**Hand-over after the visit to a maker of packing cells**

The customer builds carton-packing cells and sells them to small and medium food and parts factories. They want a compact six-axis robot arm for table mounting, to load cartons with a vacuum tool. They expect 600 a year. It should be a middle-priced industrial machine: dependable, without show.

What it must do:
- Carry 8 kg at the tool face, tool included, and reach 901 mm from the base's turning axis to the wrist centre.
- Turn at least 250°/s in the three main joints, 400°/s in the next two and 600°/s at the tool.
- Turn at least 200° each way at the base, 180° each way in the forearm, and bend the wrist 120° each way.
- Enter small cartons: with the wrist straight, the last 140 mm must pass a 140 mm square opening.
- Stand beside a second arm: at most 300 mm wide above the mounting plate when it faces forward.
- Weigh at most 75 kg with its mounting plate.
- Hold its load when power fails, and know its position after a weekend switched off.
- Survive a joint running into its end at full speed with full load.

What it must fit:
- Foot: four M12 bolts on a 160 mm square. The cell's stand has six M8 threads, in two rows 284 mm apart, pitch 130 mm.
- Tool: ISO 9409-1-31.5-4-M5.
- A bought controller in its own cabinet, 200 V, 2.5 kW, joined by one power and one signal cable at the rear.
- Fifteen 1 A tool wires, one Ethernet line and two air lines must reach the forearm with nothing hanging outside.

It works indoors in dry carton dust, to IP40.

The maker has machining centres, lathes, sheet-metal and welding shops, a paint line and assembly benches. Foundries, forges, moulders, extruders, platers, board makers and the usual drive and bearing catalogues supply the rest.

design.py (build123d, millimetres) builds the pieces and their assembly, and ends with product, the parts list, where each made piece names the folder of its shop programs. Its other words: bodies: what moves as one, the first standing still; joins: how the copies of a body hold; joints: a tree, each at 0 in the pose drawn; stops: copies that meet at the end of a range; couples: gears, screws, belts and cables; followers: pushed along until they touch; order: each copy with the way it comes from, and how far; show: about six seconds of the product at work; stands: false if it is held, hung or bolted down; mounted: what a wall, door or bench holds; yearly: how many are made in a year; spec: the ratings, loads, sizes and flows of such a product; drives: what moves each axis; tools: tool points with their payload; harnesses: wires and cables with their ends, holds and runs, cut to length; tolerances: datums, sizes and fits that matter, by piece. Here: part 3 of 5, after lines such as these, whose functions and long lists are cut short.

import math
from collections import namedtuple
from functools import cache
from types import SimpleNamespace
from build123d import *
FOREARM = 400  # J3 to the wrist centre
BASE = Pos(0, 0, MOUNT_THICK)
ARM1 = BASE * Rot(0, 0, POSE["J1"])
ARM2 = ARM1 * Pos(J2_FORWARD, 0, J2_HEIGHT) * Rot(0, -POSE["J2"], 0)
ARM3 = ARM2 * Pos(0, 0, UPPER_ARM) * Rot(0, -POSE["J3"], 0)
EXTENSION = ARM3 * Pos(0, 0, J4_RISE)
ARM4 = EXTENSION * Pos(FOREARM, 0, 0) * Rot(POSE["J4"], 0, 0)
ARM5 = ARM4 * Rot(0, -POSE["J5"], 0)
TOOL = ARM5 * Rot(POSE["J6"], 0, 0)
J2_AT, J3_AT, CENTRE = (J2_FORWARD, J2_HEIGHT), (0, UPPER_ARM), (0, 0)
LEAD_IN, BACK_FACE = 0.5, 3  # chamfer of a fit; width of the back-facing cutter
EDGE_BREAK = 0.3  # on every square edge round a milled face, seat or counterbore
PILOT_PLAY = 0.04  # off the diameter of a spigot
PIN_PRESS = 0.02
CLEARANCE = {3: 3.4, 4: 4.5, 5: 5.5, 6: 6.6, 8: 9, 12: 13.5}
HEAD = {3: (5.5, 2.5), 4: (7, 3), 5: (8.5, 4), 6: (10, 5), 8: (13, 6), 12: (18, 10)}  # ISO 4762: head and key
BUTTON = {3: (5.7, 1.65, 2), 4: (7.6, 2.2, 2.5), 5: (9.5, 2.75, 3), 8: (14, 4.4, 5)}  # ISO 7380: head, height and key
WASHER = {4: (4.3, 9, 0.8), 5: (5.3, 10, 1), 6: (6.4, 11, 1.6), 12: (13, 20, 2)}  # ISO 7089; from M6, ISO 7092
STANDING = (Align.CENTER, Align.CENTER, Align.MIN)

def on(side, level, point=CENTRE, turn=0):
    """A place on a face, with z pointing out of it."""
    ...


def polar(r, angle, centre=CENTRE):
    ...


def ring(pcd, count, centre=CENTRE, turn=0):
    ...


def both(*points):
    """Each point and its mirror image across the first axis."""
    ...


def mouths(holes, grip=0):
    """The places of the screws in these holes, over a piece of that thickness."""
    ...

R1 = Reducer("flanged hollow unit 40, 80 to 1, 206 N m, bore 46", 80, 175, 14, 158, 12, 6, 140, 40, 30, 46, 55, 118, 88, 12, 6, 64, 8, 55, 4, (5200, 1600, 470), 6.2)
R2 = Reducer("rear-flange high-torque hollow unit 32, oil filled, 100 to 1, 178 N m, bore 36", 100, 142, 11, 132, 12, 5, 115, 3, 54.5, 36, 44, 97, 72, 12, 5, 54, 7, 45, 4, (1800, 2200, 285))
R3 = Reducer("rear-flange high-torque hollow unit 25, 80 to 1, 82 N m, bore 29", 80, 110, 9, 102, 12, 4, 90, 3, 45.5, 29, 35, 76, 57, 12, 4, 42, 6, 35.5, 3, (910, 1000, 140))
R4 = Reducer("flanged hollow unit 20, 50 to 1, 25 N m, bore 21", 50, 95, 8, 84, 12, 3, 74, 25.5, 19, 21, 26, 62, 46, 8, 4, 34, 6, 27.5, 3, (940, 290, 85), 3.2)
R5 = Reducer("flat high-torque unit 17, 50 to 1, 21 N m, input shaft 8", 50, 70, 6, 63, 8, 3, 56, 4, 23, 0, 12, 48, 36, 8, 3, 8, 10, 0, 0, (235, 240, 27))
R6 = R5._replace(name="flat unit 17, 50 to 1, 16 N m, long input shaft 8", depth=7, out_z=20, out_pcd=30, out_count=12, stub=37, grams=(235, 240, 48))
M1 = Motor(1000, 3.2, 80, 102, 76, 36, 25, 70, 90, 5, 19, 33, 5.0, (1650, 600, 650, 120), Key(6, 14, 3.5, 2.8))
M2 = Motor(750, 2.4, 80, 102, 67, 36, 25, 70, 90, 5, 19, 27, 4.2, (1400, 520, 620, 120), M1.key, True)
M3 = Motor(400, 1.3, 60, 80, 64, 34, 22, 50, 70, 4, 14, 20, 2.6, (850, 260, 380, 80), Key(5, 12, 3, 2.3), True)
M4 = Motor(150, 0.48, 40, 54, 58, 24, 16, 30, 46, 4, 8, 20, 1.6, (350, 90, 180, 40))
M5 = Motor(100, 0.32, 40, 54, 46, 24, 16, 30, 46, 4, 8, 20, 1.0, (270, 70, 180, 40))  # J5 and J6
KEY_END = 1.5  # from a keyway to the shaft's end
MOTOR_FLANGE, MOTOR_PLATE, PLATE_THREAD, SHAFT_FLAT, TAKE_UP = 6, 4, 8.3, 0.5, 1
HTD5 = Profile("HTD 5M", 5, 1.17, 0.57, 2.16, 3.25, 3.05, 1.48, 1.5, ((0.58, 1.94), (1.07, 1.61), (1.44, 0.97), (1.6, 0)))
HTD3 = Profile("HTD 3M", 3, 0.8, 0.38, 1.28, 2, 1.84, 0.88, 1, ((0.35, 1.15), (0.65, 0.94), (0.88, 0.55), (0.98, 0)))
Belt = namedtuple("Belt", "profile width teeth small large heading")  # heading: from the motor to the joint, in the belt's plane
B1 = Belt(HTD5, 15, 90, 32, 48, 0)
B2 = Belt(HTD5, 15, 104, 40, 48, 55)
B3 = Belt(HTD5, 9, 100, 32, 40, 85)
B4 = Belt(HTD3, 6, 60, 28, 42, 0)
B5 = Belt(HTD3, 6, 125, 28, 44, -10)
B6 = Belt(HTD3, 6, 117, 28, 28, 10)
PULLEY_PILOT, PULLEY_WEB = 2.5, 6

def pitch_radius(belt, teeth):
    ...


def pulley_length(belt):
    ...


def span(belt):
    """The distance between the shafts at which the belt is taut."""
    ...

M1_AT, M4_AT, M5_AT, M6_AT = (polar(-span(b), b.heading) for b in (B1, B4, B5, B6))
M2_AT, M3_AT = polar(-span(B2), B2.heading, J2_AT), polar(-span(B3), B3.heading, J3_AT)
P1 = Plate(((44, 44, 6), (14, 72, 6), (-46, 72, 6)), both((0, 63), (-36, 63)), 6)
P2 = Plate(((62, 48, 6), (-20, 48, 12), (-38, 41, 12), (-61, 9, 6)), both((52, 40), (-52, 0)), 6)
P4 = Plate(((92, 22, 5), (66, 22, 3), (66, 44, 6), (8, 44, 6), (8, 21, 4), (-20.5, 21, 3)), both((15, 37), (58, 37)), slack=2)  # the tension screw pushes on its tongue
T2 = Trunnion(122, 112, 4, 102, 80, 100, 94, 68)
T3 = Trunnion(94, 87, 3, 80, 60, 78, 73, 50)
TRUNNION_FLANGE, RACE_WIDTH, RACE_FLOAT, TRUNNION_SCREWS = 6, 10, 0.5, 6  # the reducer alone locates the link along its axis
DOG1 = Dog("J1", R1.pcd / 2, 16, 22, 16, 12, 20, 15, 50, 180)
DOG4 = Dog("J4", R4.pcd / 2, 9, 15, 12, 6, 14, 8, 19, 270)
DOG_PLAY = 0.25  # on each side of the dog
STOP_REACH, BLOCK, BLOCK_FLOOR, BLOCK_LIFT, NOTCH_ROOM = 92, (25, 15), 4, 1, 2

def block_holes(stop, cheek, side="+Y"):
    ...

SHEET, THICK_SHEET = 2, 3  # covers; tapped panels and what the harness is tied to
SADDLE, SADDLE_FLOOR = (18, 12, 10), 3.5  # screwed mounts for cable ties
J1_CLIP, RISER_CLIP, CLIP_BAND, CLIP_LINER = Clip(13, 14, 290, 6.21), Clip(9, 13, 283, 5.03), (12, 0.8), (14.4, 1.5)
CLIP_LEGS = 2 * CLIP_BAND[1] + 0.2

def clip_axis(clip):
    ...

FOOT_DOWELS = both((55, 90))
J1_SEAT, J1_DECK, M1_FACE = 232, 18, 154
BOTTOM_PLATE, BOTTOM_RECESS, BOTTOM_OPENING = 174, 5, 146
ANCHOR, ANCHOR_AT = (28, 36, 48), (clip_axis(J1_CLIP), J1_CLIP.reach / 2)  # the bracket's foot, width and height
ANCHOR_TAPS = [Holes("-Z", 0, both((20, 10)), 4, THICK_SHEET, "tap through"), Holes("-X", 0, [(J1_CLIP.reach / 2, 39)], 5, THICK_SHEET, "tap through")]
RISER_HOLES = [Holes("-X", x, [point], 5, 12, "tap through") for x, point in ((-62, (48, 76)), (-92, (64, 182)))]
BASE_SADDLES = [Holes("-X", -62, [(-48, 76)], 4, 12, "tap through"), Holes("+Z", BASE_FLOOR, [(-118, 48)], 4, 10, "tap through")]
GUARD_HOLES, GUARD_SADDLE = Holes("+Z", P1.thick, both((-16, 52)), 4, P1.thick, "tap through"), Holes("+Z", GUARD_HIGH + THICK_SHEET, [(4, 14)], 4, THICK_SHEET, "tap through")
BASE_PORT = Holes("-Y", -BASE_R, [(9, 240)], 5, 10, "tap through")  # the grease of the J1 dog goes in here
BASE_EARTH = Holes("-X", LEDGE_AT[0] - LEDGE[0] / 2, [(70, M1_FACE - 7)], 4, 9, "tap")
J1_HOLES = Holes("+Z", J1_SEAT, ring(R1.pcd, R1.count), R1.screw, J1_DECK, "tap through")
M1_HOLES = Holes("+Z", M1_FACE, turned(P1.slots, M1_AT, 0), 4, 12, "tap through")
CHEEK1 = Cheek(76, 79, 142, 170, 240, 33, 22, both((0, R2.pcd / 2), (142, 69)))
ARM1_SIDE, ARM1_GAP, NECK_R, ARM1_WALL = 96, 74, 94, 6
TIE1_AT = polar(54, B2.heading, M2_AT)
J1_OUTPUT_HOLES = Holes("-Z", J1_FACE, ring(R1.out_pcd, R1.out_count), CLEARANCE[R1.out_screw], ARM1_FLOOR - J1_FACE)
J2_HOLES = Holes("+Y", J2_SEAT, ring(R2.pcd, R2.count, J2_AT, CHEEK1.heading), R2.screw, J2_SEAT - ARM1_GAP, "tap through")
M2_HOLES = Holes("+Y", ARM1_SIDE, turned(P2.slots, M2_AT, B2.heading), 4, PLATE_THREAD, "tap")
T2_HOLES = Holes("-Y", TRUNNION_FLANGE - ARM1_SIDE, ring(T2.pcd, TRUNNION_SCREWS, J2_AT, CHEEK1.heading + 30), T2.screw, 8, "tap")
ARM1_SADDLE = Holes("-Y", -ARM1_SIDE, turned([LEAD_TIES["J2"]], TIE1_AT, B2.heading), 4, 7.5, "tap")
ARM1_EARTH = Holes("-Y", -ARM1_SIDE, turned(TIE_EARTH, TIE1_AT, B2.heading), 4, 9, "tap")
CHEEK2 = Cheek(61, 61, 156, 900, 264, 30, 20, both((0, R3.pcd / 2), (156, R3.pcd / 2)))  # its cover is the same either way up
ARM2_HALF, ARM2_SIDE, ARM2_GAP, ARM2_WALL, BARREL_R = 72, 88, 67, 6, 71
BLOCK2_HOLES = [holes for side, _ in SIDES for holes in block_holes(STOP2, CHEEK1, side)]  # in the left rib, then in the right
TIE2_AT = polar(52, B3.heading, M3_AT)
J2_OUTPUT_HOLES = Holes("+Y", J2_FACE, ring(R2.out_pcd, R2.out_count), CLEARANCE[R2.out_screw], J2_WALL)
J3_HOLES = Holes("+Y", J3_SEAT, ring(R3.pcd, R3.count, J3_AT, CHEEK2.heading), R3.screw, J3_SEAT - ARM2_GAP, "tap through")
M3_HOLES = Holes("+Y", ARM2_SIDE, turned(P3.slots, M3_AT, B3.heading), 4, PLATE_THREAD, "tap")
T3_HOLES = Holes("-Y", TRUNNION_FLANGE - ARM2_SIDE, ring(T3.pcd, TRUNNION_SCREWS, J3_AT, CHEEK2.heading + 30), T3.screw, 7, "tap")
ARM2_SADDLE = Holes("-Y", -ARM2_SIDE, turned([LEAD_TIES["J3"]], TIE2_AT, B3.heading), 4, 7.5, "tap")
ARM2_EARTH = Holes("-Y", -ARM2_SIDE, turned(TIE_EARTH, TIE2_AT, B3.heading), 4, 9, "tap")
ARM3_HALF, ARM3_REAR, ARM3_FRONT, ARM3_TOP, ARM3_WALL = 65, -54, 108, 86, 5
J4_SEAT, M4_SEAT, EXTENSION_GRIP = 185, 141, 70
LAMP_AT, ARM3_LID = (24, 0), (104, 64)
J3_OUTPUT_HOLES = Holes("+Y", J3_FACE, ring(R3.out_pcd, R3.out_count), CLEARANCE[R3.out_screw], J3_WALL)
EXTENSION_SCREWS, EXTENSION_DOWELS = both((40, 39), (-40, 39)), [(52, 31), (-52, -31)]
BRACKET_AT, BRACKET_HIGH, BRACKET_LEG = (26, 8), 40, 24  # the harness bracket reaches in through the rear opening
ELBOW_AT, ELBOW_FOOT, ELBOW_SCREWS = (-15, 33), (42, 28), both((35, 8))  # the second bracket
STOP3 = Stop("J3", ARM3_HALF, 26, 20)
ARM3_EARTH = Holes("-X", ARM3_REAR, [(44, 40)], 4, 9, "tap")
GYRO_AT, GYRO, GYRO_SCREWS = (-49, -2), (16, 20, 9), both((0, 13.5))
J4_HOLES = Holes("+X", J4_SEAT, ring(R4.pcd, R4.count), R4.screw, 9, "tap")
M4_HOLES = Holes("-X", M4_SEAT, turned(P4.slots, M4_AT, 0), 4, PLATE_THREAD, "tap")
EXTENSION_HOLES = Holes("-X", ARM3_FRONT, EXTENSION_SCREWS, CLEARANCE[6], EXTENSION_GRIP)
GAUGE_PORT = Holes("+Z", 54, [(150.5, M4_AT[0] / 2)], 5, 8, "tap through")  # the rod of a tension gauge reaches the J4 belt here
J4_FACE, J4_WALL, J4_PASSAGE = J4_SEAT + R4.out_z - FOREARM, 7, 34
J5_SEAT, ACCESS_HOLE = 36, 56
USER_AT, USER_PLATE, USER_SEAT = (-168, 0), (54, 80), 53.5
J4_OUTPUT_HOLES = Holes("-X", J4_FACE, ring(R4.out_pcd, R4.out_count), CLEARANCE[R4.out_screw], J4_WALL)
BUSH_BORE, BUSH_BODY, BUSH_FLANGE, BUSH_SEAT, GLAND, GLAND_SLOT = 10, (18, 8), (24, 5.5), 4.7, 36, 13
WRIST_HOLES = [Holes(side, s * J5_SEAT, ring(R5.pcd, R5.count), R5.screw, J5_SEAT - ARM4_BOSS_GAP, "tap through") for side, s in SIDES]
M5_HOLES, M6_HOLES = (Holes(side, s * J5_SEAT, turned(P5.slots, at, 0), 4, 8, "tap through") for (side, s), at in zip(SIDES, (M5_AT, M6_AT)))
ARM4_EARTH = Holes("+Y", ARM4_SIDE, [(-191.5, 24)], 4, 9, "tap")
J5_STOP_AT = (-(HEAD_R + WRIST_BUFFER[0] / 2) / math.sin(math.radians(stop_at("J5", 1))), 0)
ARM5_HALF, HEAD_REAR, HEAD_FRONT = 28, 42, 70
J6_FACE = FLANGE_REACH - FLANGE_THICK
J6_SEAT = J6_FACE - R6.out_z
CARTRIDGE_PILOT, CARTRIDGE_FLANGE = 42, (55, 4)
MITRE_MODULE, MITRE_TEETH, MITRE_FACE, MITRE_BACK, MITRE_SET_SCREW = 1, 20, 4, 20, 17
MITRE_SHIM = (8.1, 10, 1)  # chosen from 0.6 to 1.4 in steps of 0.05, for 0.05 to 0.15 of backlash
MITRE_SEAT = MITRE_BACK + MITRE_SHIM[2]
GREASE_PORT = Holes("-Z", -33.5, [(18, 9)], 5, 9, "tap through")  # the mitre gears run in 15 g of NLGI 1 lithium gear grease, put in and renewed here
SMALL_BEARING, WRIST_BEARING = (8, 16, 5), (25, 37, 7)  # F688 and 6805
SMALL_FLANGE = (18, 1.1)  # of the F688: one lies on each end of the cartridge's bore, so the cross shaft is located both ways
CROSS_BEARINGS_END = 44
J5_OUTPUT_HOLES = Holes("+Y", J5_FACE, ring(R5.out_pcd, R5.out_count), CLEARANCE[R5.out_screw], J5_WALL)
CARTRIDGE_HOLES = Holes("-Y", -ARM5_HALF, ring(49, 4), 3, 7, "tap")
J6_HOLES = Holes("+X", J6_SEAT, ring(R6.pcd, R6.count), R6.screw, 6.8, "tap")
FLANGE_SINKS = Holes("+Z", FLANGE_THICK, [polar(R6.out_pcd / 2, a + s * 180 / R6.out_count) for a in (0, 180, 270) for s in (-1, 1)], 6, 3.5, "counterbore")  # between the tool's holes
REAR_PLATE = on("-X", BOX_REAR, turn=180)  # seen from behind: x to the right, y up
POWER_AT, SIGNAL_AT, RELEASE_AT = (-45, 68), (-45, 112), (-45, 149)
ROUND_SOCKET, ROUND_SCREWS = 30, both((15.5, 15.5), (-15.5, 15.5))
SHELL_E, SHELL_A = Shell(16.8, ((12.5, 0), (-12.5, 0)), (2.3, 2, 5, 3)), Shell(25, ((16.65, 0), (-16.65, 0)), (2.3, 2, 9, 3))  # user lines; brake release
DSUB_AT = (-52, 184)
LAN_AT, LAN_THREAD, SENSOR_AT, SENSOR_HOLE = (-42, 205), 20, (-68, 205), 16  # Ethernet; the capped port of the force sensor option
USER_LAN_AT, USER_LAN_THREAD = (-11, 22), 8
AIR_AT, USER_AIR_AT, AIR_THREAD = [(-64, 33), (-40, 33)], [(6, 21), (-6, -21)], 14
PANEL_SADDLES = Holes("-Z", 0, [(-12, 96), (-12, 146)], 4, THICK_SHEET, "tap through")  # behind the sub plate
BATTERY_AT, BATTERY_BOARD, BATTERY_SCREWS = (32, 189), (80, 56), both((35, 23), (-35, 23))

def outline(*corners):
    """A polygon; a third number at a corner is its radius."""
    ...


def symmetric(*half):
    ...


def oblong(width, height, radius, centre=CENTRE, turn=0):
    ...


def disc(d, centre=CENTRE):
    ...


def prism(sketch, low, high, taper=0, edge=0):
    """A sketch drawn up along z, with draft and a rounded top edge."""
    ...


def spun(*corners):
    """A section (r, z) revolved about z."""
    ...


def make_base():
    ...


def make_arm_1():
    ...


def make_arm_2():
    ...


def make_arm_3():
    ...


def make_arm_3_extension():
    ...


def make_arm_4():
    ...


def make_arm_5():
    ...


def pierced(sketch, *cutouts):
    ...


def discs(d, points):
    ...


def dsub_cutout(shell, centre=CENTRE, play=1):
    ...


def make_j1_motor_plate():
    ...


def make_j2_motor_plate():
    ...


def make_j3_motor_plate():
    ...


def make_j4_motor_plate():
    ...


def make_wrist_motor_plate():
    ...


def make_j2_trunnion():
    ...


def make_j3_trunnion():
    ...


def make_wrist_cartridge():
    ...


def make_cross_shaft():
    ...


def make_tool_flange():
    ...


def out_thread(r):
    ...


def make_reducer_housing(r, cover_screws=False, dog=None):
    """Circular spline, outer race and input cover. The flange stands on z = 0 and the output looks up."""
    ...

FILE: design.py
def make_reducer_output(r):
    """Flexspline and inner race of the crossed roller bearing."""
    rim, bore = (r.out_d - PILOT_PLAY) / 2, r.shaft / 2 + 0.45
    with BuildPart() as part:
        add(spun((bore, 2.3), (rim, 2.3), (rim, r.out_z - 0.5), (rim - 0.5, r.out_z), (bore, r.out_z)))
        with Locations((0, 0, r.out_z)):
            with PolarLocations(r.out_pcd / 2, r.out_count, 180 / r.out_count):
                Hole(r.out_screw / 2, out_thread(r))
    return part.part


def make_reducer_input(r):
    """The wave generator's shaft: hollow with six threads, or solid with a flat."""
    end = -r.depth - r.stub
    shoulder = -r.depth - 0.4 if r.bore else end + min(r.stub - 1, 13)
    with BuildPart() as part:
        add(spun((r.bore / 2, end), (r.in_d / 2 - 0.3, end), (r.in_d / 2, end + 0.3), (r.in_d / 2, shoulder), (r.shaft / 2, shoulder), (r.shaft / 2, r.out_z - 0.5), (r.bore / 2, r.out_z - 0.5)))
        with Locations((0, 0, end)):
            if r.bore:
                with PolarLocations(r.in_pcd / 2, 6, 30):
                    Cylinder(r.in_screw / 2, 5.2, align=STANDING, mode=Mode.SUBTRACT)
            else:
                with Locations((r.in_d - SHAFT_FLAT, 0)):
                    Box(r.in_d, r.in_d, shoulder - end - 1, align=STANDING, mode=Mode.SUBTRACT)
    return part.part


@cache
def make_motor_stator(m):
    """The mounting face is z = 0 and the shaft points up."""
    flute = HEAD[m.screw][0] + 0.8
    with BuildPart() as part:
        with BuildSketch():
            Rectangle(m.frame, m.frame)
            Circle(m.corner / 2, mode=Mode.INTERSECT)
        extrude(amount=-m.stator)
        with BuildSketch(Plane.XY.offset(-MOTOR_FLANGE)):
            with PolarLocations(m.pcd / 2 + 5, 4, 45):
                SlotCenterToCenter(10, flute)
        extrude(amount=-m.stator, mode=Mode.SUBTRACT)
        Cylinder(m.pilot / 2, 2.5, align=STANDING)
        with PolarLocations(m.pcd / 2, 4, 45):
            Hole(CLEARANCE[m.screw] / 2)
        Hole(m.shaft / 2 + 0.05)
        with Locations((0, 0, -m.stator)):
            Cylinder(0.29 * m.frame + 0.4, m.stator - 9.6, align=STANDING, mode=Mode.SUBTRACT)
    return part.part


def key_place(m):
    return on("+X", m.shaft / 2 - m.key.sunk, (0, m.stub - KEY_END - m.key.length / 2), 90)


@cache
def make_key(key):
    with BuildPart() as part:
        with BuildSketch():
            SlotOverall(key.length, key.width)
        extrude(amount=key.width)
    return part.part


@cache
def make_motor_rotor(m):
    r, magnets, tail = m.shaft / 2, 0.29 * m.frame, -m.stator - m.brake - 4
    with BuildPart() as part:
        add(spun((0, tail), (r, tail), (r, 0.4 - m.stator), (magnets, 0.4 - m.stator), (magnets, -10), (r, -10), (r, m.stub - 0.4), (r - 0.4, m.stub), (0, m.stub)))
        if m.key:
            add(key_place(m) * make_key(m.key), mode=Mode.SUBTRACT)
        else:
            with Locations((m.shaft - SHAFT_FLAT, 0, 7)):
                Box(m.shaft, m.shaft, m.stub, align=STANDING, mode=Mode.SUBTRACT)
    return part.part


def motor_sockets(m):
    """The mouths of the power and encoder sockets, which look along +y."""
    return [Pos(x, m.frame / 2, -m.stator - m.brake / 2) for x in (-5.6, 6)]


def motor_outlets(m):
    """Where the power and encoder leads leave, along -z and within the motor's outline."""
    return [Pos(x, m.frame / 2 - 2.5, -m.stator - m.brake) for x in (-9, 9)]


@cache
def make_motor_brake(m):
    with BuildPart() as part:
        with BuildSketch(Plane.XY.offset(-m.stator)):
            Circle(0.47 * m.frame)
            Rectangle(24, m.frame / 2, align=(Align.CENTER, Align.MIN))
            Circle(m.shaft / 2 + 0.05, mode=Mode.SUBTRACT)
        extrude(amount=-m.brake)
        for place, size in zip([] if m.leads else motor_sockets(m), ((10.3, 12.6, 7.3), (9.2, 6.6, 4.6))):  # Micro-Fit 2x3 and JST GH 6
            with Locations(place):
                Box(*size, mode=Mode.SUBTRACT)
    return part.part


@cache
def make_motor_encoder(m):
    top, r, bore = -m.stator - m.brake, 0.42 * m.frame, m.shaft / 2 + 0.5
    return spun((bore, top), (r, top), (r, top - m.encoder, 3), (0, top - m.encoder), (0, top - 5), (bore, top - 5))


def toothed(belt, teeth):
    p = belt.profile
    tip = pitch_radius(belt, teeth) - p.land
    groove = symmetric((0.3, p.mouth / 2), (-p.groove, p.root / 2, p.corner))
    with BuildSketch() as wheel:
        Circle(tip)
        with PolarLocations(tip, teeth):
            add(groove, mode=Mode.SUBTRACT)
    return wheel.sketch


def set_screw_size(belt):
    return (5, 10) if belt.profile is HTD5 else (3, 6)


@cache
def make_shaft_pulley(profile, width, teeth, bore, flanged, key=None):
    """Held by two set screws, along x on the shaft's key or flat and along y. The belt runs on z = 0."""
    belt = Belt(profile, width, 0, teeth, teeth, 0)
    length, r = pulley_length(belt), pitch_radius(belt, teeth)
    with BuildPart() as part:
        extrude(Pos(0, 0, -length / 2) * toothed(belt, teeth), length)
        if flanged:
            with Locations((0, 0, -length / 2), (0, 0, length / 2 - profile.flange)):
                Cylinder(r + 1.4, profile.flange, align=STANDING)
        Hole(bore / 2)
        if key:
            Box(bore / 2 + key.proud, key.width, length, align=(Align.MIN, Align.CENTER, Align.CENTER), mode=Mode.SUBTRACT)
        with Locations(on("+X", 0), on("+Y", 0)):
            Cylinder(set_screw_size(belt)[0] / 2, r + 2, align=STANDING, mode=Mode.SUBTRACT)
    return part.part


def motor_pulley(belt, motor):
    return make_shaft_pulley(belt.profile, belt.width, belt.small, motor.shaft, True, motor.key)


def make_reducer_pulley(belt, r):
    """Centred on the reducer's input and screwed to its end. The belt runs on z = 0."""
    length = pulley_length(belt)
    seat = length / 2 - PULLEY_PILOT
    with BuildPart() as part:
        extrude(Pos(0, 0, -length / 2) * toothed(belt, belt.large), length)
        if belt is B4:  # a lead-in for the belt
            tip, deep = pitch_radius(belt, belt.large), belt.profile.pitch / 2
            add(spun((tip - 1.5 * deep, -length / 2), (tip, -length / 2), (tip, deep - length / 2)), mode=Mode.SUBTRACT)
        Hole(r.bore / 2)
        with PolarLocations(r.in_pcd / 2, 6, 30):
            Hole(CLEARANCE[r.in_screw] / 2)
        with Locations((0, 0, seat)):
            Cylinder(r.in_d / 2 + 0.01, length, align=STANDING, mode=Mode.SUBTRACT)
        with Locations((0, 0, seat - PULLEY_WEB - length)):
            Cylinder((r.in_pcd + HEAD[r.in_screw][0]) / 2 + 0.5, length, align=STANDING, mode=Mode.SUBTRACT)
    return part.part


def belt_runs(belt):
    """The pitch radii, the slant of the free runs and their length."""
    r1, r2 = pitch_radius(belt, belt.small), pitch_radius(belt, belt.large)
    slant = math.asin((r1 - r2) / span(belt))
    return r1, r2, slant, span(belt) * math.cos(slant)


def belt_point(belt, s, h):
    """The point s along the loop from the top of the motor pulley, and h outside the pitch line."""
    r1, r2, a, run = belt_runs(belt)
    wrap, c = r2 * (math.pi - 2 * a), span(belt)
    if s < run:
        return (r1 + h) * math.sin(a) + s * math.cos(a), (r1 + h) * math.cos(a) - s * math.sin(a)
    if s < run + wrap:
        return polar(r2 + h, 90 - math.degrees(a + (s - run) / r2), (c, 0))
    s -= run + wrap
    if s < run:
        return c + (r2 + h) * math.sin(a) - s * math.cos(a), -(r2 + h) * math.cos(a) - s * math.sin(a)
    return polar(r1 + h, math.degrees(a - (s - run) / r1) - 90)


def make_belt(belt):
    p = belt.profile
    r1, r2, _, run = belt_runs(belt)
    tooth = [(-u, depth) for u, depth in p.tooth[::-1]] + list(p.tooth)
    inside = [(*belt_point(belt, (k + 0.5) * p.pitch + u, -p.land - depth), 0) for k in range(belt.teeth) for u, depth in tooth]
    (a, a_low), (b, b_low) = both(belt_point(belt, 0, p.back)), both(belt_point(belt, run, p.back))
    with BuildLine() as back:
        Line(a, b)
        ThreePointArc(b, (span(belt) + r2 + p.back, 0), b_low)
        Line(b_low, a_low)
        ThreePointArc(a_low, (-r1 - p.back, 0), a)
    with BuildPart() as part:
        extrude(Pos(0, 0, -belt.width / 2) * Face(back.wire(), [Wire.make_polygon(inside)]), belt.width, dir=(0, 0, 1))
    return part.part


@cache
def make_mitre_gear():
    """The cones meet at the origin; a tooth gap and the set screw lie toward +x."""
    m, cone, pressure, backlash = MITRE_MODULE, MITRE_MODULE * MITRE_TEETH / math.sqrt(2), math.radians(20), 0.08
    inner = 1 - MITRE_FACE / cone

    def half_gap(height):
        angle = math.acos(min(1, cone * math.cos(pressure) / (cone + height)))
        return (cone + height) * ((math.pi * m / 2 + backlash) / (2 * cone) - math.tan(pressure) + pressure + math.tan(angle) - angle)

    def on_back_cone(height, scale=1):
        return scale * (cone + height) / math.sqrt(2), scale * (cone - height) / math.sqrt(2)

    with BuildPart() as gap:
        loft([Plane((k * cone / math.sqrt(2), 0, k * cone / math.sqrt(2)), (1, 0, -1), (1, 0, 1)) * symmetric(*[(k * h * m, k * half_gap(h * m)) for h in (1.3, 0.6, 0, -0.6, -1.25)])
              for k in (inner - 0.1, 1.1)], ruled=True)
    with BuildPart() as part:
        toe, heel = on_back_cone(-2 * m, inner), on_back_cone(-3 * m)
        add(spun((4, toe[1]), toe, on_back_cone(m, inner), on_back_cone(m), heel, (heel[0], MITRE_BACK - 0.6), (5.25, MITRE_BACK - 0.6), (5.25, MITRE_BACK), (4, MITRE_BACK)))
        with PolarLocations(0, MITRE_TEETH):
            add(gap.part, mode=Mode.SUBTRACT)
        with Locations(on("+X", 0, (0, MITRE_SET_SCREW))):
            Cylinder(1.5, 10, align=STANDING, mode=Mode.SUBTRACT)
    return part.part


@cache
def make_ring(bore, outside, width, edge=0.3):
    with BuildPart() as part:
        Cylinder(outside / 2, width, align=STANDING)
        Hole(bore / 2)
        if edge:
            chamfer(part.edges().filter_by(GeomType.CIRCLE), edge)
    return part.part


@cache
def make_stop_block(stop):
    """It stands on the end of its rib, and is struck along its screw, whose head lies deep."""
    with BuildPart() as part:
        extrude(oblong(*BLOCK, 1), stop.length)
        with Locations((0, 0, stop.length)):
            CounterBoreHole(CLEARANCE[4] / 2, 4, stop.length - BLOCK_FLOOR)
    return part.part


@cache
def make_tie_saddle():
    """The tie passes along x, over the screw's head."""
    with BuildPart() as part:
        add(prism(oblong(*SADDLE[:2], 2), 0, SADDLE[2], edge=1))
        with Locations((0, 0, SADDLE[2])):
            CounterBoreHole(CLEARANCE[4] / 2, 4.1, SADDLE[2] - SADDLE_FLOOR)
        with Locations((0, 0, SADDLE[2] - 3)):
            Box(SADDLE[0], 5.5, 2.4, mode=Mode.SUBTRACT)
    return part.part


@cache
def make_clip_band(clip):
    """Drawn closed. The bundle runs along y above the origin, and the screw lies toward +x."""
    (wide, thick), end = CLIP_BAND, clip.reach + CLIP_BAND[0] / 2
    r, bend, upper = clip_axis(clip) - thick / 2, 1.5 + thick / 2, CLIP_LEGS - thick / 2
    fall = math.degrees(math.asin((clip_axis(clip) - upper - bend) / (r + bend)))
    centre = (0, clip_axis(clip))
    knee = polar(r + bend, -fall, centre)
    with BuildPart() as band:
        with BuildLine(Plane.XZ) as path:
            Line((end, thick / 2), (0, thick / 2))
            CenterArc(centre, r, -90, -270 - fall)
            CenterArc(knee, bend, 180 - fall, 90 + fall)
            Line((knee[0], upper), (end, upper))
        with BuildSketch(Plane((end, 0, thick / 2), (0, 1, 0), (-1, 0, 0))):
            Rectangle(wide, thick)
        sweep(path=path.line)
        with Locations((clip.reach, 0)):
            Hole(WASHER[5][0] / 2)
        fillet(band.edges().filter_by(Axis.Z).group_by(Axis.X)[-1], 0.4 * wide)
    return band.part


@cache
def make_clip_liner(clip):
    (wide, thick), lip = CLIP_BAND, 0.8
    with BuildPart() as liner:
        with BuildSketch(Plane.YZ) as channel:  # a channel that grips the band's edges
            with Locations((0, -lip)):
                Rectangle(CLIP_LINER[0], lip + thick + CLIP_LINER[1], align=(Align.CENTER, Align.MIN))
                Rectangle(wide - 4, 2 * lip, mode=Mode.SUBTRACT)
            with Locations((0, thick / 2)):
                Rectangle(wide + 0.1, thick + 0.1, mode=Mode.SUBTRACT)
        extrude(amount=clip.run)
        revolve(channel.sketch, Axis((0, 0, clip_axis(clip)), (0, 1, 0)), clip.wrap)
        split(bisect_by=Plane.XY)  # the screw presses its lips flat
    return liner.part


def make_cable_bush():
    """z = 0 is the shoulder that its flange lies on."""
    (body, long), (flange, thick) = BUSH_BODY, BUSH_FLANGE
    return spun((BUSH_BORE / 2, thick), (flange / 2, thick), (flange / 2, 0), (body / 2, 0), (body / 2, -long, 1), (BUSH_BORE / 2, -long, 2))


def make_inner_ring(bore, outside, width):
    return make_ring(bore, bore + 0.32 * (outside - bore), width)


@cache
def make_outer_ring(bore, outside, width):
    """With its balls and seals."""
    seal, race, r = (bore + 0.32 * (outside - bore)) / 2 + 0.05, (outside - 0.32 * (outside - bore)) / 2, outside / 2
    return spun((seal, 0.3), (race, 0.3), (race, 0), (r - 0.3, 0), (r, 0.3), (r, width - 0.3), (r - 0.3, width), (race, width), (race, width - 0.3), (seal, width - 0.3))


@cache
def make_flanged_outer_ring():
    with BuildPart() as part:
        add(make_outer_ring(*SMALL_BEARING))
        add(make_ring(SMALL_BEARING[1] - 1, *SMALL_FLANGE, 0))
    return part.part


def shank(m, length):
    return (m / 2, 0), (m / 2, 0.12 * m - length), (0.38 * m, -length), (0, -length)


def with_socket(body, key, top, depth):
    with BuildPart() as part:
        add(body)
        with BuildSketch(Plane.XY.offset(top)):
            RegularPolygon(key / 2, 6, major_radius=False)
        extrude(amount=-depth, mode=Mode.SUBTRACT)
    return part.part


@cache
def make_cap_screw(m, length):
    r, key = HEAD[m][0] / 2, HEAD[m][1]
    return with_socket(spun((0, m), (0.9 * r, m), (r, 0.9 * m), (r, 0), *shank(m, length)), key, m, 0.55 * m)


@cache
def make_button_screw(m, length):
    d, high, key = BUTTON[m]
    return with_socket(spun((0, high), (0.22 * d, high), (0.45 * d, 0.4 * high), (d / 2, 0.15 * high), (d / 2, 0), *shank(m, length)), key, high, 0.6 * high)


@cache
def make_set_screw(m, length):
    return with_socket(spun((0, 0), *shank(m, length)), m / 2, 0, 0.39 * length)


@cache
def make_washer(m):
    return make_ring(*WASHER[m], 0)


@cache
def make_washer_screw(m, length):
    """A cap screw with a captive hardened washer, which spreads its preload on the aluminium."""
    _, d, thick = WASHER[m]
    with BuildPart() as part:
        Cylinder(d / 2, thick, align=STANDING)
        add(Pos(0, 0, thick) * make_cap_screw(m, length))
    return part.part


@cache
def make_dowel(d, length):
    with BuildPart() as part:
        Cylinder(d / 2, length, align=STANDING)
        chamfer(part.edges().filter_by(GeomType.CIRCLE), 0.1 * d)
    return part.part


def make_diamond_pin(d, length):
    """Its shank is pressed in; its head slides, and is relieved along x, toward the round dowel."""
    foot, head, edge = (d + PIN_PRESS) / 2, (d - PILOT_PLAY) / 2, 0.1 * d
    with BuildPart() as part:
        add(spun((0, 0), (foot - edge, 0), (foot, edge), (foot, length / 2), (head, length / 2), (head, length - edge), (head - edge, length), (0, length)))
        add(prism(pierced(disc(2 * d), outline((0.35 * d, 0), (0, 0.7 * d), (-0.35 * d, 0), (0, -0.7 * d))), length / 2, length), mode=Mode.SUBTRACT)
    return part.part


@cache
def make_nut(m, flats, high):
    with BuildPart() as part:
        with BuildSketch():
            RegularPolygon(flats / 2, 6, major_radius=False)
            Circle(m / 2, mode=Mode.SUBTRACT)
        extrude(amount=high)
    return part.part


ROUND_TAIL, DSUB_TAIL, DSUB_NOSE, AIR_TAIL, LAN_TAIL, USER_LAN_TAIL = 12, 6, 7, 12, 20, 12
JACK_POST, JACK_THREAD, JACK_PITCH, JACK_SEAT = 5, 2.85, 0.635, 18  # screw locks, 4-40 UNC
Insert = namedtuple("Insert", "pins pin keys earths")  # the pin field, the headings of the keys, and the pins that make first
POWER_INSERT = Insert((4.6, 4.6, 5, 5), 1.6, [90], range(19, 26))  # 200 V and earth only
SIGNAL_INSERT = Insert((3.3, 3.3, 7, 6), 1, [0, 180, 270], [])


def make_round_socket(insert):
    with BuildPart() as part:
        extrude(pierced(oblong(39, 39, 4), *discs(CLEARANCE[3], ROUND_SCREWS)), 3)
        add(spun((0, -ROUND_TAIL), (ROUND_SOCKET / 2 - 0.3, -ROUND_TAIL), (ROUND_SOCKET / 2 - 0.3, 3), (17, 3), (17, 12), (18.5, 12), (18.5, 27), (17.5, 28), (15, 28), (15, 12), (0, 12)))
        add([place * prism(disc(insert.pin), 12, 23.5 if k in insert.earths else 21) for k, place in enumerate(GridLocations(*insert.pins).locations, 1)])
        with Locations(*[Rot(0, 0, heading) * Pos(15, 0, 12) for heading in insert.keys]):
            Box(3, 3, 14, align=STANDING)
    return part.part


def dsub_shell(shell, play=0):
    wide, narrow, high = shell.nose / 2 + play, shell.nose / 2 - 1.4 + play, 4 + play
    return outline((-wide, high, 2), (wide, high, 2), (narrow, -high, 2), (-narrow, -high, 2))


@cache
def make_dsub_socket(shell):
    with BuildPart() as part:
        extrude(pierced(oblong(shell.nose + 14.2, 12.5, 1.5), *discs(3.2, shell.screws)), 1)
        extrude(dsub_shell(shell), DSUB_NOSE)
        extrude(dsub_cutout(shell, play=0), -DSUB_TAIL)
        with Locations((0, 0, DSUB_NOSE)):
            with GridLocations(*shell.pins):
                Hole(0.5, 4)
    return part.part


@cache
def make_jack_post():
    with BuildPart() as part:
        add(make_nut(JACK_THREAD, 4.75, JACK_POST))
        add(spun((0, 0.5), (1.5, 0.5), *shank(3, 5)[1:]))
    return part.part


@cache
def make_jackscrew():
    return with_socket(spun((0, 12), (2.2, 12), (2.5, 11.7), (2.5, 0), *shank(JACK_THREAD, JACK_SEAT - 2.5)), 2, 12, 2)


def make_release_plug():
    """Its links join the controller's brake outputs to the brakes. The brake release unit takes its place, and so cuts the controller off."""
    seat = 1 + JACK_POST
    with BuildPart() as part:
        extrude(Plane.XZ * outline((-20, seat), (20, seat), (20, JACK_SEAT), (13, JACK_SEAT), (13, 36, 6), (-13, 36, 6), (-13, JACK_SEAT), (-20, JACK_SEAT)), 7.5, both=True)
        fillet(part.edges().filter_by(Plane.XZ), 1.5)
        add(prism(dsub_shell(SHELL_A, 0.6), 1.5, seat))
        extrude(dsub_shell(SHELL_A, 0.1), DSUB_NOSE + 0.3, mode=Mode.SUBTRACT)
        with Locations(*SHELL_A.screws):
            Hole(1.6)
    return part.part


def make_ethernet_coupler():
    """An RJ45 jack at each end."""
    with BuildPart() as part:
        add(prism(oblong(24, 22, 3), 0, 12, 2, 1))
        add(prism(disc(LAN_THREAD), -LAN_TAIL, 0))
        with Locations((0, 0, 12), (0, 0, -LAN_TAIL)):
            Box(12, 8.5, 28, mode=Mode.SUBTRACT)
    return part.part


def make_ethernet_socket():
    """It comes up through the plate, and is slim enough to pass the J4 sleeve on its cable."""
    r = USER_LAN_THREAD / 2
    with BuildPart() as part:
        add(spun((0, -USER_LAN_TAIL), (5.5, -USER_LAN_TAIL), (5.5, -THICK_SHEET), (r, -THICK_SHEET), (r, 10), (3, 10), (3, 4), (0, 4)))
        with Locations((0, 0, 4)):
            with PolarLocations(1.6, 4, 45):
                Cylinder(0.4, 4.5, align=STANDING)
    return part.part


GYRO_FOOT, GYRO_SOCKET = 2, Pos(GYRO[0] / 2, 0, GYRO[2] / 2 + 0.5)


def make_gyro_sensor():
    with BuildPart() as part:
        extrude(pierced(oblong(GYRO[0], GYRO[1] + 14, 3), *discs(CLEARANCE[3], GYRO_SCREWS)), GYRO_FOOT)
        Box(*GYRO, align=STANDING)
        with Locations(GYRO_SOCKET):
            Box(6.6, 7.9, 4.6, mode=Mode.SUBTRACT)  # JST GH 5
    return part.part


@cache
def make_air_union():
    with BuildPart() as part:
        add(make_nut(6, 17, 4))
        add(spun((2, -AIR_TAIL), (5.5, -AIR_TAIL), (5.5, -9), (AIR_THREAD / 2, -9), (AIR_THREAD / 2, 0), (6, 0), (6, 12), (4.5, 12), (4.5, 13.5), (5.5, 13.5), (5.5, 15), (3, 15), (3, 5), (2, 5)))
    return part.part


def make_snap_cap(hole, panel, crown):
    """A hole plug or lamp lens. Its four fingers spring from the far end of its skirt, and snap behind the panel."""
    r, deep, rim, wall, barb, arc = hole / 2 - 0.05, 9, 1.2, 0.9, 0.4, 24
    with BuildPart() as finger:
        revolve(Plane.XZ * outline((r, rim - deep), (r + barb, -panel), (r + barb - wall, -panel), (r - wall, rim - deep)), Axis.Z, arc)
    with BuildPart() as part:
        add(spun((0, crown), (r + 3, crown, 0.8 * crown), (r + 3, 0), (r, 0), (r, LEAD_IN - deep), (r - EDGE_BREAK, -deep), (r - wall, -deep), (r - wall, 0), (0, 0)))
        with Locations((0, 0, rim - deep)):
            with PolarLocations(r, 4):
                Box(hole / 4, 0.3 * hole, deep - rim - 0.8, align=STANDING, mode=Mode.SUBTRACT)
        with PolarLocations(0, 4, -arc / 2):
            add(finger.part)
    return part.part


@cache
def make_floor_plug():
    return spun((0, 1), (5, 1), (5, 0), (3.7, 0), (3.7, -5), (3, -7), (0, -7))


def make_access_plug():
    """A blind grommet, whose lips take up the scatter of the cast hole."""
    r = ACCESS_HOLE / 2
    return spun((0, 1.5), (r + 3, 1.5, 1.2), (r + 3, 0), (r, 0), (r, -4), (r + 2, -4), (r - 1, -7), (r - 4, -7), (r - 4, 0), (0, 0))


# ================================================================ where the parts of each drive lie
def drive_places(link, side, motor, motor_at, face, belt, level, reducer_way, turn, sockets):
    """side: the way the motor's shaft points; face, level: of its flange and of the belt; reducer_way: 1 if the output looks the same way."""
    r1, r2, slant, run = belt_runs(belt)
    pitch = belt.profile.pitch
    loop = link * on(side, level, motor_at, belt.heading)
    small = loop * Rot(0, 0, 90 + math.degrees(pitch / 2 / r1 - slant))
    large = loop * Pos(span(belt), 0) * Rot(0, 0, 90 - math.degrees(slant + (pitch / 2 - run % pitch) / r2)) * Rot(90 - 90 * reducer_way, 0, 0)
    plate = link * on(side, face, motor_at, turn)
    return SimpleNamespace(belt=loop, small=small, large=large, plate=plate, motor=plate * Rot(0, 0, sockets), rotor=small * Pos(0, 0, -abs(level - face)),
                           motor_screws=[plate * on("-Z", -MOTOR_FLANGE, p) for p in ring(motor.pcd, 4)], set_screws=set_screws(small, belt, motor.shaft, motor.key))


def set_screws(pulley, belt, shaft, key=None):
    top = shaft / 2 + set_screw_size(belt)[1]
    return [pulley * on("+X", top + (key.width - key.sunk if key else -SHAFT_FLAT)), pulley * on("+Y", top)]


def belt_drop(r, belt):
    """From the reducer's origin to the middle of its belt."""
    return r.depth + r.stub + (pulley_length(belt) / 2 - PULLEY_PILOT if r.bore else -pulley_length(belt) / 2)


def pulley_screws(pulley, belt, r):
    return [pulley * on("-Z", pulley_length(belt) / 2 - PULLEY_PILOT - PULLEY_WEB, p) for p in ring(r.in_pcd, 6)]


def from_behind(holes):
    """The places of screws that come through these holes from their far end."""
    return [p * Rot(180, 0, 0) for p in mouths(holes, -holes.depth)]


def dog_place(groove, dog):
    return on(groove.side, groove.level, turn=dog.heading) * Pos(0, 0, DOG_PLAY)


def pad_places(groove, dog):
    return [on(groove.side, groove.level, turn=groove.heading) * way_up * Rot(0, 0, groove.sweep - dog.pad_arc) for way_up in (Pos(), Pos(0, 0, dog.pad) * Rot(180, 0, 0))]


def pin_places(link, side, level, points):
    (u0, v0), (u1, v1) = points
    return [link * on(side, level, point, math.degrees(math.atan2(v1 - v0, u1 - u0))) for point in points]


FOOT_PINS, EXTENSION_PINS = pin_places(BASE, "+Z", -10, FOOT_DOWELS), pin_places(EXTENSION, "+X", ARM3_FRONT - 6.5, EXTENSION_DOWELS)
WRIST_BELTS = J5_SEAT + R5.flange + belt_drop(R5, B5)
D1 = drive_places(BASE, "+Z", M1, M1_AT, M1_FACE, B1, J1_SEAT - belt_drop(R1, B1), 1, 0, 0)
D2 = drive_places(ARM1, "+Y", M2, M2_AT, ARM1_SIDE, B2, ARM1_SIDE + belt_drop(R2, B2), -1, B2.heading, 0)
D3 = drive_places(ARM2, "+Y", M3, M3_AT, ARM2_SIDE, B3, ARM2_SIDE + belt_drop(R3, B3), -1, B3.heading, 0)
D4 = drive_places(EXTENSION, "+X", M4, M4_AT, M4_SEAT - MOTOR_PLATE, B4, J4_SEAT - belt_drop(R4, B4), 1, 0, 0)
D5 = drive_places(ARM4, "+Y", M5, M5_AT, J5_SEAT, B5, WRIST_BELTS, -1, 0, 90)
D6 = drive_places(ARM4, "-Y", M5, M6_AT, -J5_SEAT, B6, -WRIST_BELTS, 1, 0, 90)
CROSS = D6.large * Pos(0, 0, CROSS_BEARINGS_END - WRIST_BELTS)
MITRE_IN = D6.large * Pos(0, 0, -WRIST_BELTS)
MITRE_GAP = Plane(ARM5.inverse() * MITRE_IN).x_dir
MITRE_OUT = ARM5 * on("+X", 0, turn=180 - math.degrees(math.atan2(MITRE_GAP.Z, MITRE_GAP.X)) + 180 / MITRE_TEETH)
TRUNNION2 = ARM1 * on("-Y", -ARM1_SIDE, J2_AT, CHEEK1.heading + 30)
TRUNNION3 = ARM2 * on("-Y", -ARM2_SIDE, J3_AT, CHEEK2.heading + 30)
TIE1, TIE2 = ARM1 * on("-Y", -ARM1_SIDE, TIE1_AT, B2.heading), ARM2 * on("-Y", -ARM2_SIDE, TIE2_AT, B3.heading)
BOTTOM = BASE * Pos(0, 0, BOTTOM_RECESS - SHEET)
ANCHOR_BRACKET, GUARD = BASE * Pos(*ANCHOR_AT, BOTTOM_RECESS), D1.plate * Pos(0, 0, P1.thick)
BRACKET, ELBOW_BRACKET = (ARM3 * on("+X", ARM3_REAR - THICK_SHEET, at, turn) for at, turn in ((BRACKET_AT, 0), (ELBOW_AT, 180)))
CLIP_SEATS = [ANCHOR_BRACKET * mouths(ANCHOR_TAPS[1])[0], *[BASE * mouths(holes)[0] * Rot(0, 0, turn) for holes, turn in zip(RISER_HOLES, (0, 180))]]
CLIPS = [place * Pos(-clip.reach, 0) for place, clip in zip(CLIP_SEATS, (J1_CLIP, RISER_CLIP, RISER_CLIP))]

SADDLES = {name: link * mouths(holes)[k] * Rot(0, 0, turn) for name, link, holes, k, turn in (
    ("motor trunk", BASE, BASE_SADDLES[0], 0, 0), ("hoses", BASE, BASE_SADDLES[1], 0, 270), ("J2", ARM1, ARM1_SADDLE, 0, B2.heading - 90), ("J3", ARM2, ARM2_SADDLE, 0, B3.heading - 90),
    ("guard", GUARD, GUARD_SADDLE, 0, 0), ("plate", BASE * REAR_PLATE, PANEL_SADDLES, 0, 90), ("board", BASE * REAR_PLATE, PANEL_SADDLES, 1, 180))}
SADDLE_SCREWS = [place * Pos(0, 0, SADDLE_FLOOR) for place in SADDLES.values()]  # four go into castings, three into sheet
SLEEVE4 = ARM4 * on("+X", J4_FACE + J4_WALL)
CABLE_BUSH = SLEEVE4 * Pos(0, 0, -BUSH_SEAT)
PANEL, SUB_PANEL = BASE * REAR_PLATE * Pos(0, 0, THICK_SHEET), BASE * REAR_PLATE * Pos(0, 0, 2 * THICK_SHEET)
USER_PANEL, LAMP_PANEL = ARM4 * on("+Z", USER_SEAT + THICK_SHEET, USER_AT), ARM3 * on("+Z", ARM3_TOP + SHEET, LAMP_AT)
ROUND_SOCKETS = [SUB_PANEL * Pos(*POWER_AT), SUB_PANEL * Pos(*SIGNAL_AT)]
DSUBS, RELEASE = [PANEL * Pos(*DSUB_AT), USER_PANEL], SUB_PANEL * Pos(*RELEASE_AT)
JACK_POSTS = [socket * Pos(*p, 1) for socket, shell in ((DSUBS[0], SHELL_E), (RELEASE, SHELL_A), (DSUBS[1], SHELL_E)) for p in shell.screws]
LAN, USER_LAN, GYRO_SEAT = PANEL * Pos(*LAN_AT), USER_PANEL * Pos(*USER_LAN_AT), ARM3 * on("-X", ARM3_REAR, GYRO_AT)
BONDS = [link * mouths(holes)[0] for link, holes in ((BASE, BASE_EARTH), (ARM1, ARM1_EARTH), (ARM2, ARM2_EARTH), (ARM3, ARM3_EARTH), (ARM4, ARM4_EARTH))]  # their seats are masked against paint
J2_BLOCKS, J3_BLOCKS = ([link * mouths(holes)[0] for holes in taps] for link, taps in ((ARM2, BLOCK2_HOLES), (ARM3, block_holes(STOP3, CHEEK2))))
WRIST_STOP = ARM4 * on("+Y", 0, J5_STOP_AT)
PORTS = [link * mouths(holes, -sunk)[0] for link, holes, sunk in ((BASE, BASE_PORT, 0.8), (EXTENSION, GAUGE_PORT, 1), (ARM5, GREASE_PORT, 2))]
UNIONS = [PANEL * Pos(*p) for p in AIR_AT] + [USER_PANEL * Pos(*p) for p in USER_AIR_AT]
BATTERY_POSTS = PANEL * Pos(*BATTERY_AT) * Rot(0, 180, 0)
TOOL_FLANGE = TOOL * on("+X", J6_FACE)


# Cap screws are class 12.9, zinc flake coated. Set screws, the screws of pulleys and those of sheet pieces go in with medium thread lock; those of the ABS covers go in dry.
SCREWS = {
    "ISO4026 M3x4": ["Gear set screw"],
    "ISO4026 M3x6": ["J4 set screw", "J5 input pulley screw", "J5 set screw", "J6 input pulley screw", "J6 set screw"],
    "ISO4026 M4x10": ["J4 tension screw"],
    "ISO4026 M5x6": ["Port plug"],
    "ISO4026 M5x10": ["J1 set screw", "J2 set screw", "J3 set screw"],
    "ISO4762 M3x8": ["Gyro screw", "Gland screw"],
    "ISO4762 M3x10": ["J3 input pulley screw", "J4 input pulley screw", "J5 output screw", "J6 output screw", "Cartridge screw"],
    "ISO4762 M3x12": ["J4 reducer screw", "J5 reducer screw", "J6 reducer screw", "J3 trunnion screw", "Bearing cap screw"],
    "ISO4762 M4x8": ["Bonding screw"],
    "ISO4762 M4x10": ["J1 input pulley screw", "J2 input pulley screw", "J3 motor screw", "J4 motor screw", "J5 motor screw", "J6 motor screw", "Earth screw"],
    "ISO4762 M4x12": ["J3 plate screw", "J4 output screw", "J4 plate screw", "J5 plate screw", "J6 plate screw", "J2 trunnion screw", "Stop screw"],
    "ISO4762 M4x14": ["J1 plate screw", "J2 plate screw"],
    "ISO4762 M4x20": ["J3 reducer screw"],
    "ISO4762 M5x12": ["J1 motor screw", "J2 motor screw"],
    "ISO4762 M5x20": ["J2 reducer screw"],
    "ISO4762 M6x20": ["J1 reducer screw"],
    "ISO4762 M6x80": ["Extension screw"],
    "ISO4762 M12x35": ["Foot bolt"],
    "ISO7380 M3x6": ["Lamp board screw", "Battery board screw", "Socket screw", "Inspection cover screw", "Sub plate screw"],
    "ISO7380 M3x8": ["Arm 4 cover screw", "User plate screw"],
    "ISO7380 M4x6": ["Anchor screw", "Short saddle screw"],
    "ISO7380 M4x8": ["Cable plate screw", "Guard screw", "Bracket screw", "Arm 1 top screw", "Arm 3 top screw", "Base cover screw", "Bottom plate screw", "Connector plate screw"],
    "ISO7380 M4x10": ["Centre cover screw", "Rear cover screw", "Saddle screw"],
    "ISO7380 M4x20": ["Arm 1 cover screw", "Arm 2 cover screw", "Pad screw"],
    "ISO7380 M5x12": ["Clip screw"],
    "ISO7380 M8x16": ["Transport screw"],
}
SCREW_OF = {name: size for size, names in SCREWS.items() for name in names}
WASHER_SCREWS = {"J1 output screw": (R1.out_screw, 20), "J2 output screw": (R2.out_screw, 20), "J3 output screw": (R3.out_screw, 14)}


def screw(name):
    standard, size = SCREW_OF[name].split(" M")
    return {"ISO4762": make_cap_screw, "ISO7380": make_button_screw, "ISO4026": make_set_screw}[standard](*map(int, size.split("x")))


if __name__ == "__main__":
    assembly = Compound(children=[
        BASE * make_base(),  # Base-1
        ARM1 * make_arm_1(),  # Arm 1-1
        ARM2 * make_arm_2(),  # Arm 2-1
        ARM3 * make_arm_3(),  # Arm 3-1
        EXTENSION * make_arm_3_extension(),  # Arm 3 extension-1
        ARM4 * make_arm_4(),  # Arm 4-1
        ARM5 * make_arm_5(),  # Arm 5-1
        TOOL_FLANGE * make_tool_flange(),  # Tool flange-1
        BASE * on("+Z", J1_SEAT) * make_reducer_housing(R1, dog=DOG1),  # J1 reducer housing-1
        ARM1 * on("+Z", J1_SEAT) * make_reducer_output(R1),  # J1 reducer output-1
        D1.large * Pos(0, 0, belt_drop(R1, B1)) * make_reducer_input(R1),  # J1 wave generator-1
        *[BASE * p * screw("J1 reducer screw") for p in mouths(J1_HOLES, R1.flange - R1.sunk)],  # J1 reducer screw
        *[ARM1 * p * make_washer_screw(*WASHER_SCREWS["J1 output screw"]) for p in from_behind(J1_OUTPUT_HOLES)],  # J1 output screw
        D1.large * make_reducer_pulley(B1, R1),  # J1 input pulley-1
        *[p * screw("J1 input pulley screw") for p in pulley_screws(D1.large, B1, R1)],  # J1 input pulley screw
        D1.motor * make_motor_stator(M1),  # J1 motor stator-1
        D1.motor * make_motor_brake(M1),  # J1 motor brake-1
        D1.motor * make_motor_encoder(M1),  # J1 motor encoder-1
        D1.rotor * make_motor_rotor(M1),  # J1 motor rotor-1
        D1.rotor * key_place(M1) * make_key(M1.key),  # J1 key-1
        D1.plate * make_j1_motor_plate(),  # J1 motor plate-1
        *[p * screw("J1 motor screw") for p in D1.motor_screws],  # J1 motor screw
        *[BASE * p * make_washer(4) for p in mouths(M1_HOLES, P1.thick)],  # J1 plate washer
        *[BASE * p * screw("J1 plate screw") for p in mouths(M1_HOLES, P1.thick + WASHER[4][2])],  # J1 plate screw
        D1.small * motor_pulley(B1, M1),  # J1 motor pulley-1
        *[p * screw("J1 set screw") for p in D1.set_screws],  # J1 set screw
        D1.belt * make_belt(B1),  # J1 belt-1
        ARM1 * on("-Y", ARM1_SIDE, J2_AT, CHEEK1.heading) * make_reducer_housing(R2, True),  # J2 reducer housing-1
        ARM2 * on("-Y", ARM1_SIDE) * make_reducer_output(R2),  # J2 reducer output-1
        D2.large * Pos(0, 0, belt_drop(R2, B2)) * make_reducer_input(R2),  # J2 wave generator-1
        *[ARM1 * p * screw("J2 reducer screw") for p in mouths(J2_HOLES, R2.flange)],  # J2 reducer screw
        *[ARM2 * p * make_washer_screw(*WASHER_SCREWS["J2 output screw"]) for p in from_behind(J2_OUTPUT_HOLES)],  # J2 output screw
        D2.large * make_reducer_pulley(B2, R2),  # J2 input pulley-1
        *[p * screw("J2 input pulley screw") for p in pulley_screws(D2.large, B2, R2)],  # J2 input pulley screw
        D2.motor * make_motor_stator(M2),  # J2 motor stator-1
        D2.motor * make_motor_brake(M2),  # J2 motor brake-1
        D2.motor * make_motor_encoder(M2),  # J2 motor encoder-1
        D2.rotor * make_motor_rotor(M2),  # J2 motor rotor-1
        D2.rotor * key_place(M2) * make_key(M2.key),  # J2 key-1
        D2.plate * make_j2_motor_plate(),  # J2 motor plate-1
        *[p * screw("J2 motor screw") for p in D2.motor_screws],  # J2 motor screw
        *[ARM1 * p * make_washer(4) for p in mouths(M2_HOLES, P2.thick)],  # J2 plate washer
        *[ARM1 * p * screw("J2 plate screw") for p in mouths(M2_HOLES, P2.thick + WASHER[4][2])],  # J2 plate screw
        D2.small * motor_pulley(B2, M2),  # J2 motor pulley-1
        *[p * screw("J2 set screw") for p in D2.set_screws],  # J2 set screw
        D2.belt * make_belt(B2),  # J2 belt-1
        ARM2 * on("-Y", ARM2_SIDE, J3_AT, CHEEK2.heading) * make_reducer_housing(R3, True),  # J3 reducer housing-1
        ARM3 * on("-Y", ARM2_SIDE) * make_reducer_output(R3),  # J3 reducer output-1
        D3.large * Pos(0, 0, belt_drop(R3, B3)) * make_reducer_input(R3),  # J3 wave generator-1
        *[ARM2 * p * screw("J3 reducer screw") for p in mouths(J3_HOLES, R3.flange)],  # J3 reducer screw
        *[ARM3 * p * make_washer_screw(*WASHER_SCREWS["J3 output screw"]) for p in from_behind(J3_OUTPUT_HOLES)],  # J3 output screw
        D3.large * make_reducer_pulley(B3, R3),  # J3 input pulley-1
        *[p * screw("J3 input pulley screw") for p in pulley_screws(D3.large, B3, R3)],  # J3 input pulley screw
        D3.motor * make_motor_stator(M3),  # J3 motor stator-1
        D3.motor * make_motor_brake(M3),  # J3 motor brake-1
        D3.motor * make_motor_encoder(M3),  # J3 motor encoder-1
        D3.rotor * make_motor_rotor(M3),  # J3 motor rotor-1
        D3.rotor * key_place(M3) * make_key(M3.key),  # J3 key-1
        D3.plate * make_j3_motor_plate(),  # J3 motor plate-1
        *[p * screw("J3 motor screw") for p in D3.motor_screws],  # J3 motor screw
        *[ARM2 * p * make_washer(4) for p in mouths(M3_HOLES, MOTOR_PLATE)],  # J3 plate washer
        *[ARM2 * p * screw("J3 plate screw") for p in mouths(M3_HOLES, MOTOR_PLATE + WASHER[4][2])],  # J3 plate screw
        D3.small * motor_pulley(B3, M3),  # J3 motor pulley-1
        *[p * screw("J3 set screw") for p in D3.set_screws],  # J3 set screw
        D3.belt * make_belt(B3),  # J3 belt-1
        EXTENSION * on("+X", J4_SEAT) * make_reducer_housing(R4, dog=DOG4),  # J4 reducer housing-1
        ARM4 * on("+X", J4_SEAT - FOREARM) * make_reducer_output(R4),  # J4 reducer output-1
        D4.large * Pos(0, 0, belt_drop(R4, B4)) * make_reducer_input(R4),  # J4 wave generator-1
        *[EXTENSION * p * screw("J4 reducer screw") for p in mouths(J4_HOLES, R4.flange - R4.sunk)],  # J4 reducer screw
        *[ARM4 * p * screw("J4 output screw") for p in from_behind(J4_OUTPUT_HOLES)],  # J4 output screw
        D4.large * make_reducer_pulley(B4, R4),  # J4 input pulley-1
        *[p * screw("J4 input pulley screw") for p in pulley_screws(D4.large, B4, R4)],  # J4 input pulley screw
        D4.motor * make_motor_stator(M4),  # J4 motor stator-1
        D4.motor * make_motor_brake(M4),  # J4 motor brake-1
        D4.motor * make_motor_encoder(M4),  # J4 motor encoder-1
        D4.rotor * make_motor_rotor(M4),  # J4 motor rotor-1
        D4.plate * make_j4_motor_plate(),  # J4 motor plate-1
        *[p * screw("J4 motor screw") for p in D4.motor_screws],  # J4 motor screw
        *[EXTENSION * p * make_washer(4) for p in mouths(M4_HOLES, MOTOR_PLATE)],  # J4 plate washer
        *[EXTENSION * p * screw("J4 plate screw") for p in mouths(M4_HOLES, MOTOR_PLATE + WASHER[4][2])],  # J4 plate screw
        D4.small * motor_pulley(B4, M4),  # J4 motor pulley-1
        *[p * screw("J4 set screw") for p in D4.set_screws],  # J4 set screw
        D4.belt * make_belt(B4),  # J4 belt-1
        D4.plate * on("+X", P4.outline[0][0] + 10, (0, MOTOR_PLATE / 2)) * screw("J4 tension screw"),  # J4 tension screw-1
        ARM4 * on("-Y", J5_SEAT + R5.flange) * make_reducer_housing(R5),  # J5 reducer housing-1
        ARM5 * on("-Y", J5_SEAT + R5.flange) * make_reducer_output(R5),  # J5 reducer output-1
        D5.large * Pos(0, 0, belt_drop(R5, B5)) * make_reducer_input(R5),  # J5 wave generator-1
        *[ARM4 * p * screw("J5 reducer screw") for p in mouths(WRIST_HOLES[0], R5.flange)],  # J5 reducer screw
        *[ARM5 * p * screw("J5 output screw") for p in from_behind(J5_OUTPUT_HOLES)],  # J5 output screw
        D5.large * make_shaft_pulley(HTD3, B5.width, B5.large, R5.in_d, False),  # J5 input pulley-1
        *[p * screw("J5 input pulley screw") for p in set_screws(D5.large, B5, R5.in_d)],  # J5 input pulley screw
        D5.motor * make_motor_stator(M5),  # J5 motor stator-1
        D5.motor * make_motor_brake(M5),  # J5 motor brake-1
        D5.motor * make_motor_encoder(M5),  # J5 motor encoder-1
        D5.rotor * make_motor_rotor(M5),  # J5 motor rotor-1
        D5.plate * make_wrist_motor_plate(),  # Wrist motor plate-1
        *[p * screw("J5 motor screw") for p in D5.motor_screws],  # J5 motor screw
        *[ARM4 * p * make_washer(4) for p in mouths(M5_HOLES, MOTOR_PLATE)],  # J5 plate washer
        *[ARM4 * p * screw("J5 plate screw") for p in mouths(M5_HOLES, MOTOR_PLATE + WASHER[4][2])],  # J5 plate screw
        D5.small * motor_pulley(B5, M5),  # J5 motor pulley-1
        *[p * screw("J5 set screw") for p in D5.set_screws],  # J5 set screw
        D5.belt * make_belt(B5),  # J5 belt-1
        ARM5 * on("+X", J6_SEAT) * make_reducer_housing(R6),  # J6 reducer housing-1
        TOOL * on("+X", J6_SEAT) * make_reducer_output(R6),  # J6 reducer output-1
        MITRE_OUT * Pos(0, 0, J6_SEAT) * make_reducer_input(R6),  # J6 wave generator-1
        *[ARM5 * p * screw("J6 reducer screw") for p in mouths(J6_HOLES, R6.flange)],  # J6 reducer screw
        *[TOOL_FLANGE * p * screw("J6 output screw") for p in mouths(FLANGE_SINKS, -FLANGE_SINKS.depth)],  # J6 output screw
        D6.large * make_shaft_pulley(HTD3, B6.width, B6.large, R6.in_d, False),  # J6 input pulley-1
        *[p * screw("J6 input pulley screw") for p in set_screws(D6.large, B6, R6.in_d)],  # J6 input pulley screw
        D6.motor * make_motor_stator(M5),  # J6 motor stator-1
        D6.motor * make_motor_brake(M5),  # J6 motor brake-1
        D6.motor * make_motor_encoder(M5),  # J6 motor encoder-1
        D6.rotor * make_motor_rotor(M5),  # J6 motor rotor-1
        D6.plate * make_wrist_motor_plate(),  # Wrist motor plate-2
        *[p * screw("J6 motor screw") for p in D6.motor_screws],  # J6 motor screw
        *[ARM4 * p * make_washer(4) for p in mouths(M6_HOLES, MOTOR_PLATE)],  # J6 plate washer
        *[ARM4 * p * screw("J6 plate screw") for p in mouths(M6_HOLES, MOTOR_PLATE + WASHER[4][2])],  # J6 plate screw
        D6.small * motor_pulley(B6, M5),  # J6 motor pulley-1
        *[p * screw("J6 set screw") for p in D6.set_screws],  # J6 set screw
        D6.belt * make_belt(B6),  # J6 belt-1
        *[EXTENSION * p * screw("Extension screw") for p in from_behind(EXTENSION_HOLES)],  # Extension screw
        EXTENSION_PINS[0] * make_dowel(4, 12),  # Extension dowel-1
        EXTENSION_PINS[1] * make_diamond_pin(4, 12),  # Extension diamond pin-1
        TRUNNION2 * make_j2_trunnion(),  # J2 trunnion-1
        *[ARM1 * p * screw("J2 trunnion screw") for p in mouths(T2_HOLES, TRUNNION_FLANGE)],  # J2 trunnion screw
        ARM2 * on("+Y", RACE_FLOAT - ARM2_HALF) * make_inner_ring(T2.journal, T2.race, RACE_WIDTH),  # J2 bearing inner ring-1
        ARM2 * on("+Y", RACE_FLOAT - ARM2_HALF) * make_outer_ring(T2.journal, T2.race, RACE_WIDTH),  # J2 bearing outer ring-1
        TRUNNION3 * make_j3_trunnion(),  # J3 trunnion-1
        *[ARM2 * p * screw("J3 trunnion screw") for p in mouths(T3_HOLES, TRUNNION_FLANGE)],  # J3 trunnion screw
        ARM3 * on("+Y", RACE_FLOAT - ARM3_HALF) * make_inner_ring(T3.journal, T3.race, RACE_WIDTH),  # J3 bearing inner ring-1
        ARM3 * on("+Y", RACE_FLOAT - ARM3_HALF) * make_outer_ring(T3.journal, T3.race, RACE_WIDTH),  # J3 bearing outer ring-1
        ARM5 * on("-Y", -ARM5_HALF) * make_wrist_cartridge(),  # Wrist cartridge-1
        *[ARM5 * p * screw("Cartridge screw") for p in mouths(CARTRIDGE_HOLES, CARTRIDGE_FLANGE[1])],  # Cartridge screw
        ARM5 * on("+Y", -CROSS_BEARINGS_END) * make_inner_ring(*WRIST_BEARING),  # J5 bearing inner ring-1
        *[ARM5 * p * make_inner_ring(*SMALL_BEARING) for p in (on("+Y", -CROSS_BEARINGS_END), on("-Y", -MITRE_SEAT))],  # Cross shaft bearing inner ring
        ARM5 * on("+Y", -CROSS_BEARINGS_END) * make_outer_ring(*WRIST_BEARING),  # J5 bearing outer ring-1
        *[ARM5 * p * make_flanged_outer_ring() for p in (on("+Y", -CROSS_BEARINGS_END), on("-Y", -MITRE_SEAT))],  # Cross shaft bearing outer ring
        CROSS * make_cross_shaft(),  # Cross shaft-1
        *[p * make_mitre_gear() for p in (MITRE_IN, MITRE_OUT)],  # Mitre gear
        *[p * Pos(0, 0, MITRE_BACK) * make_ring(*MITRE_SHIM, 0) for p in (MITRE_IN, MITRE_OUT)],  # Gear shim
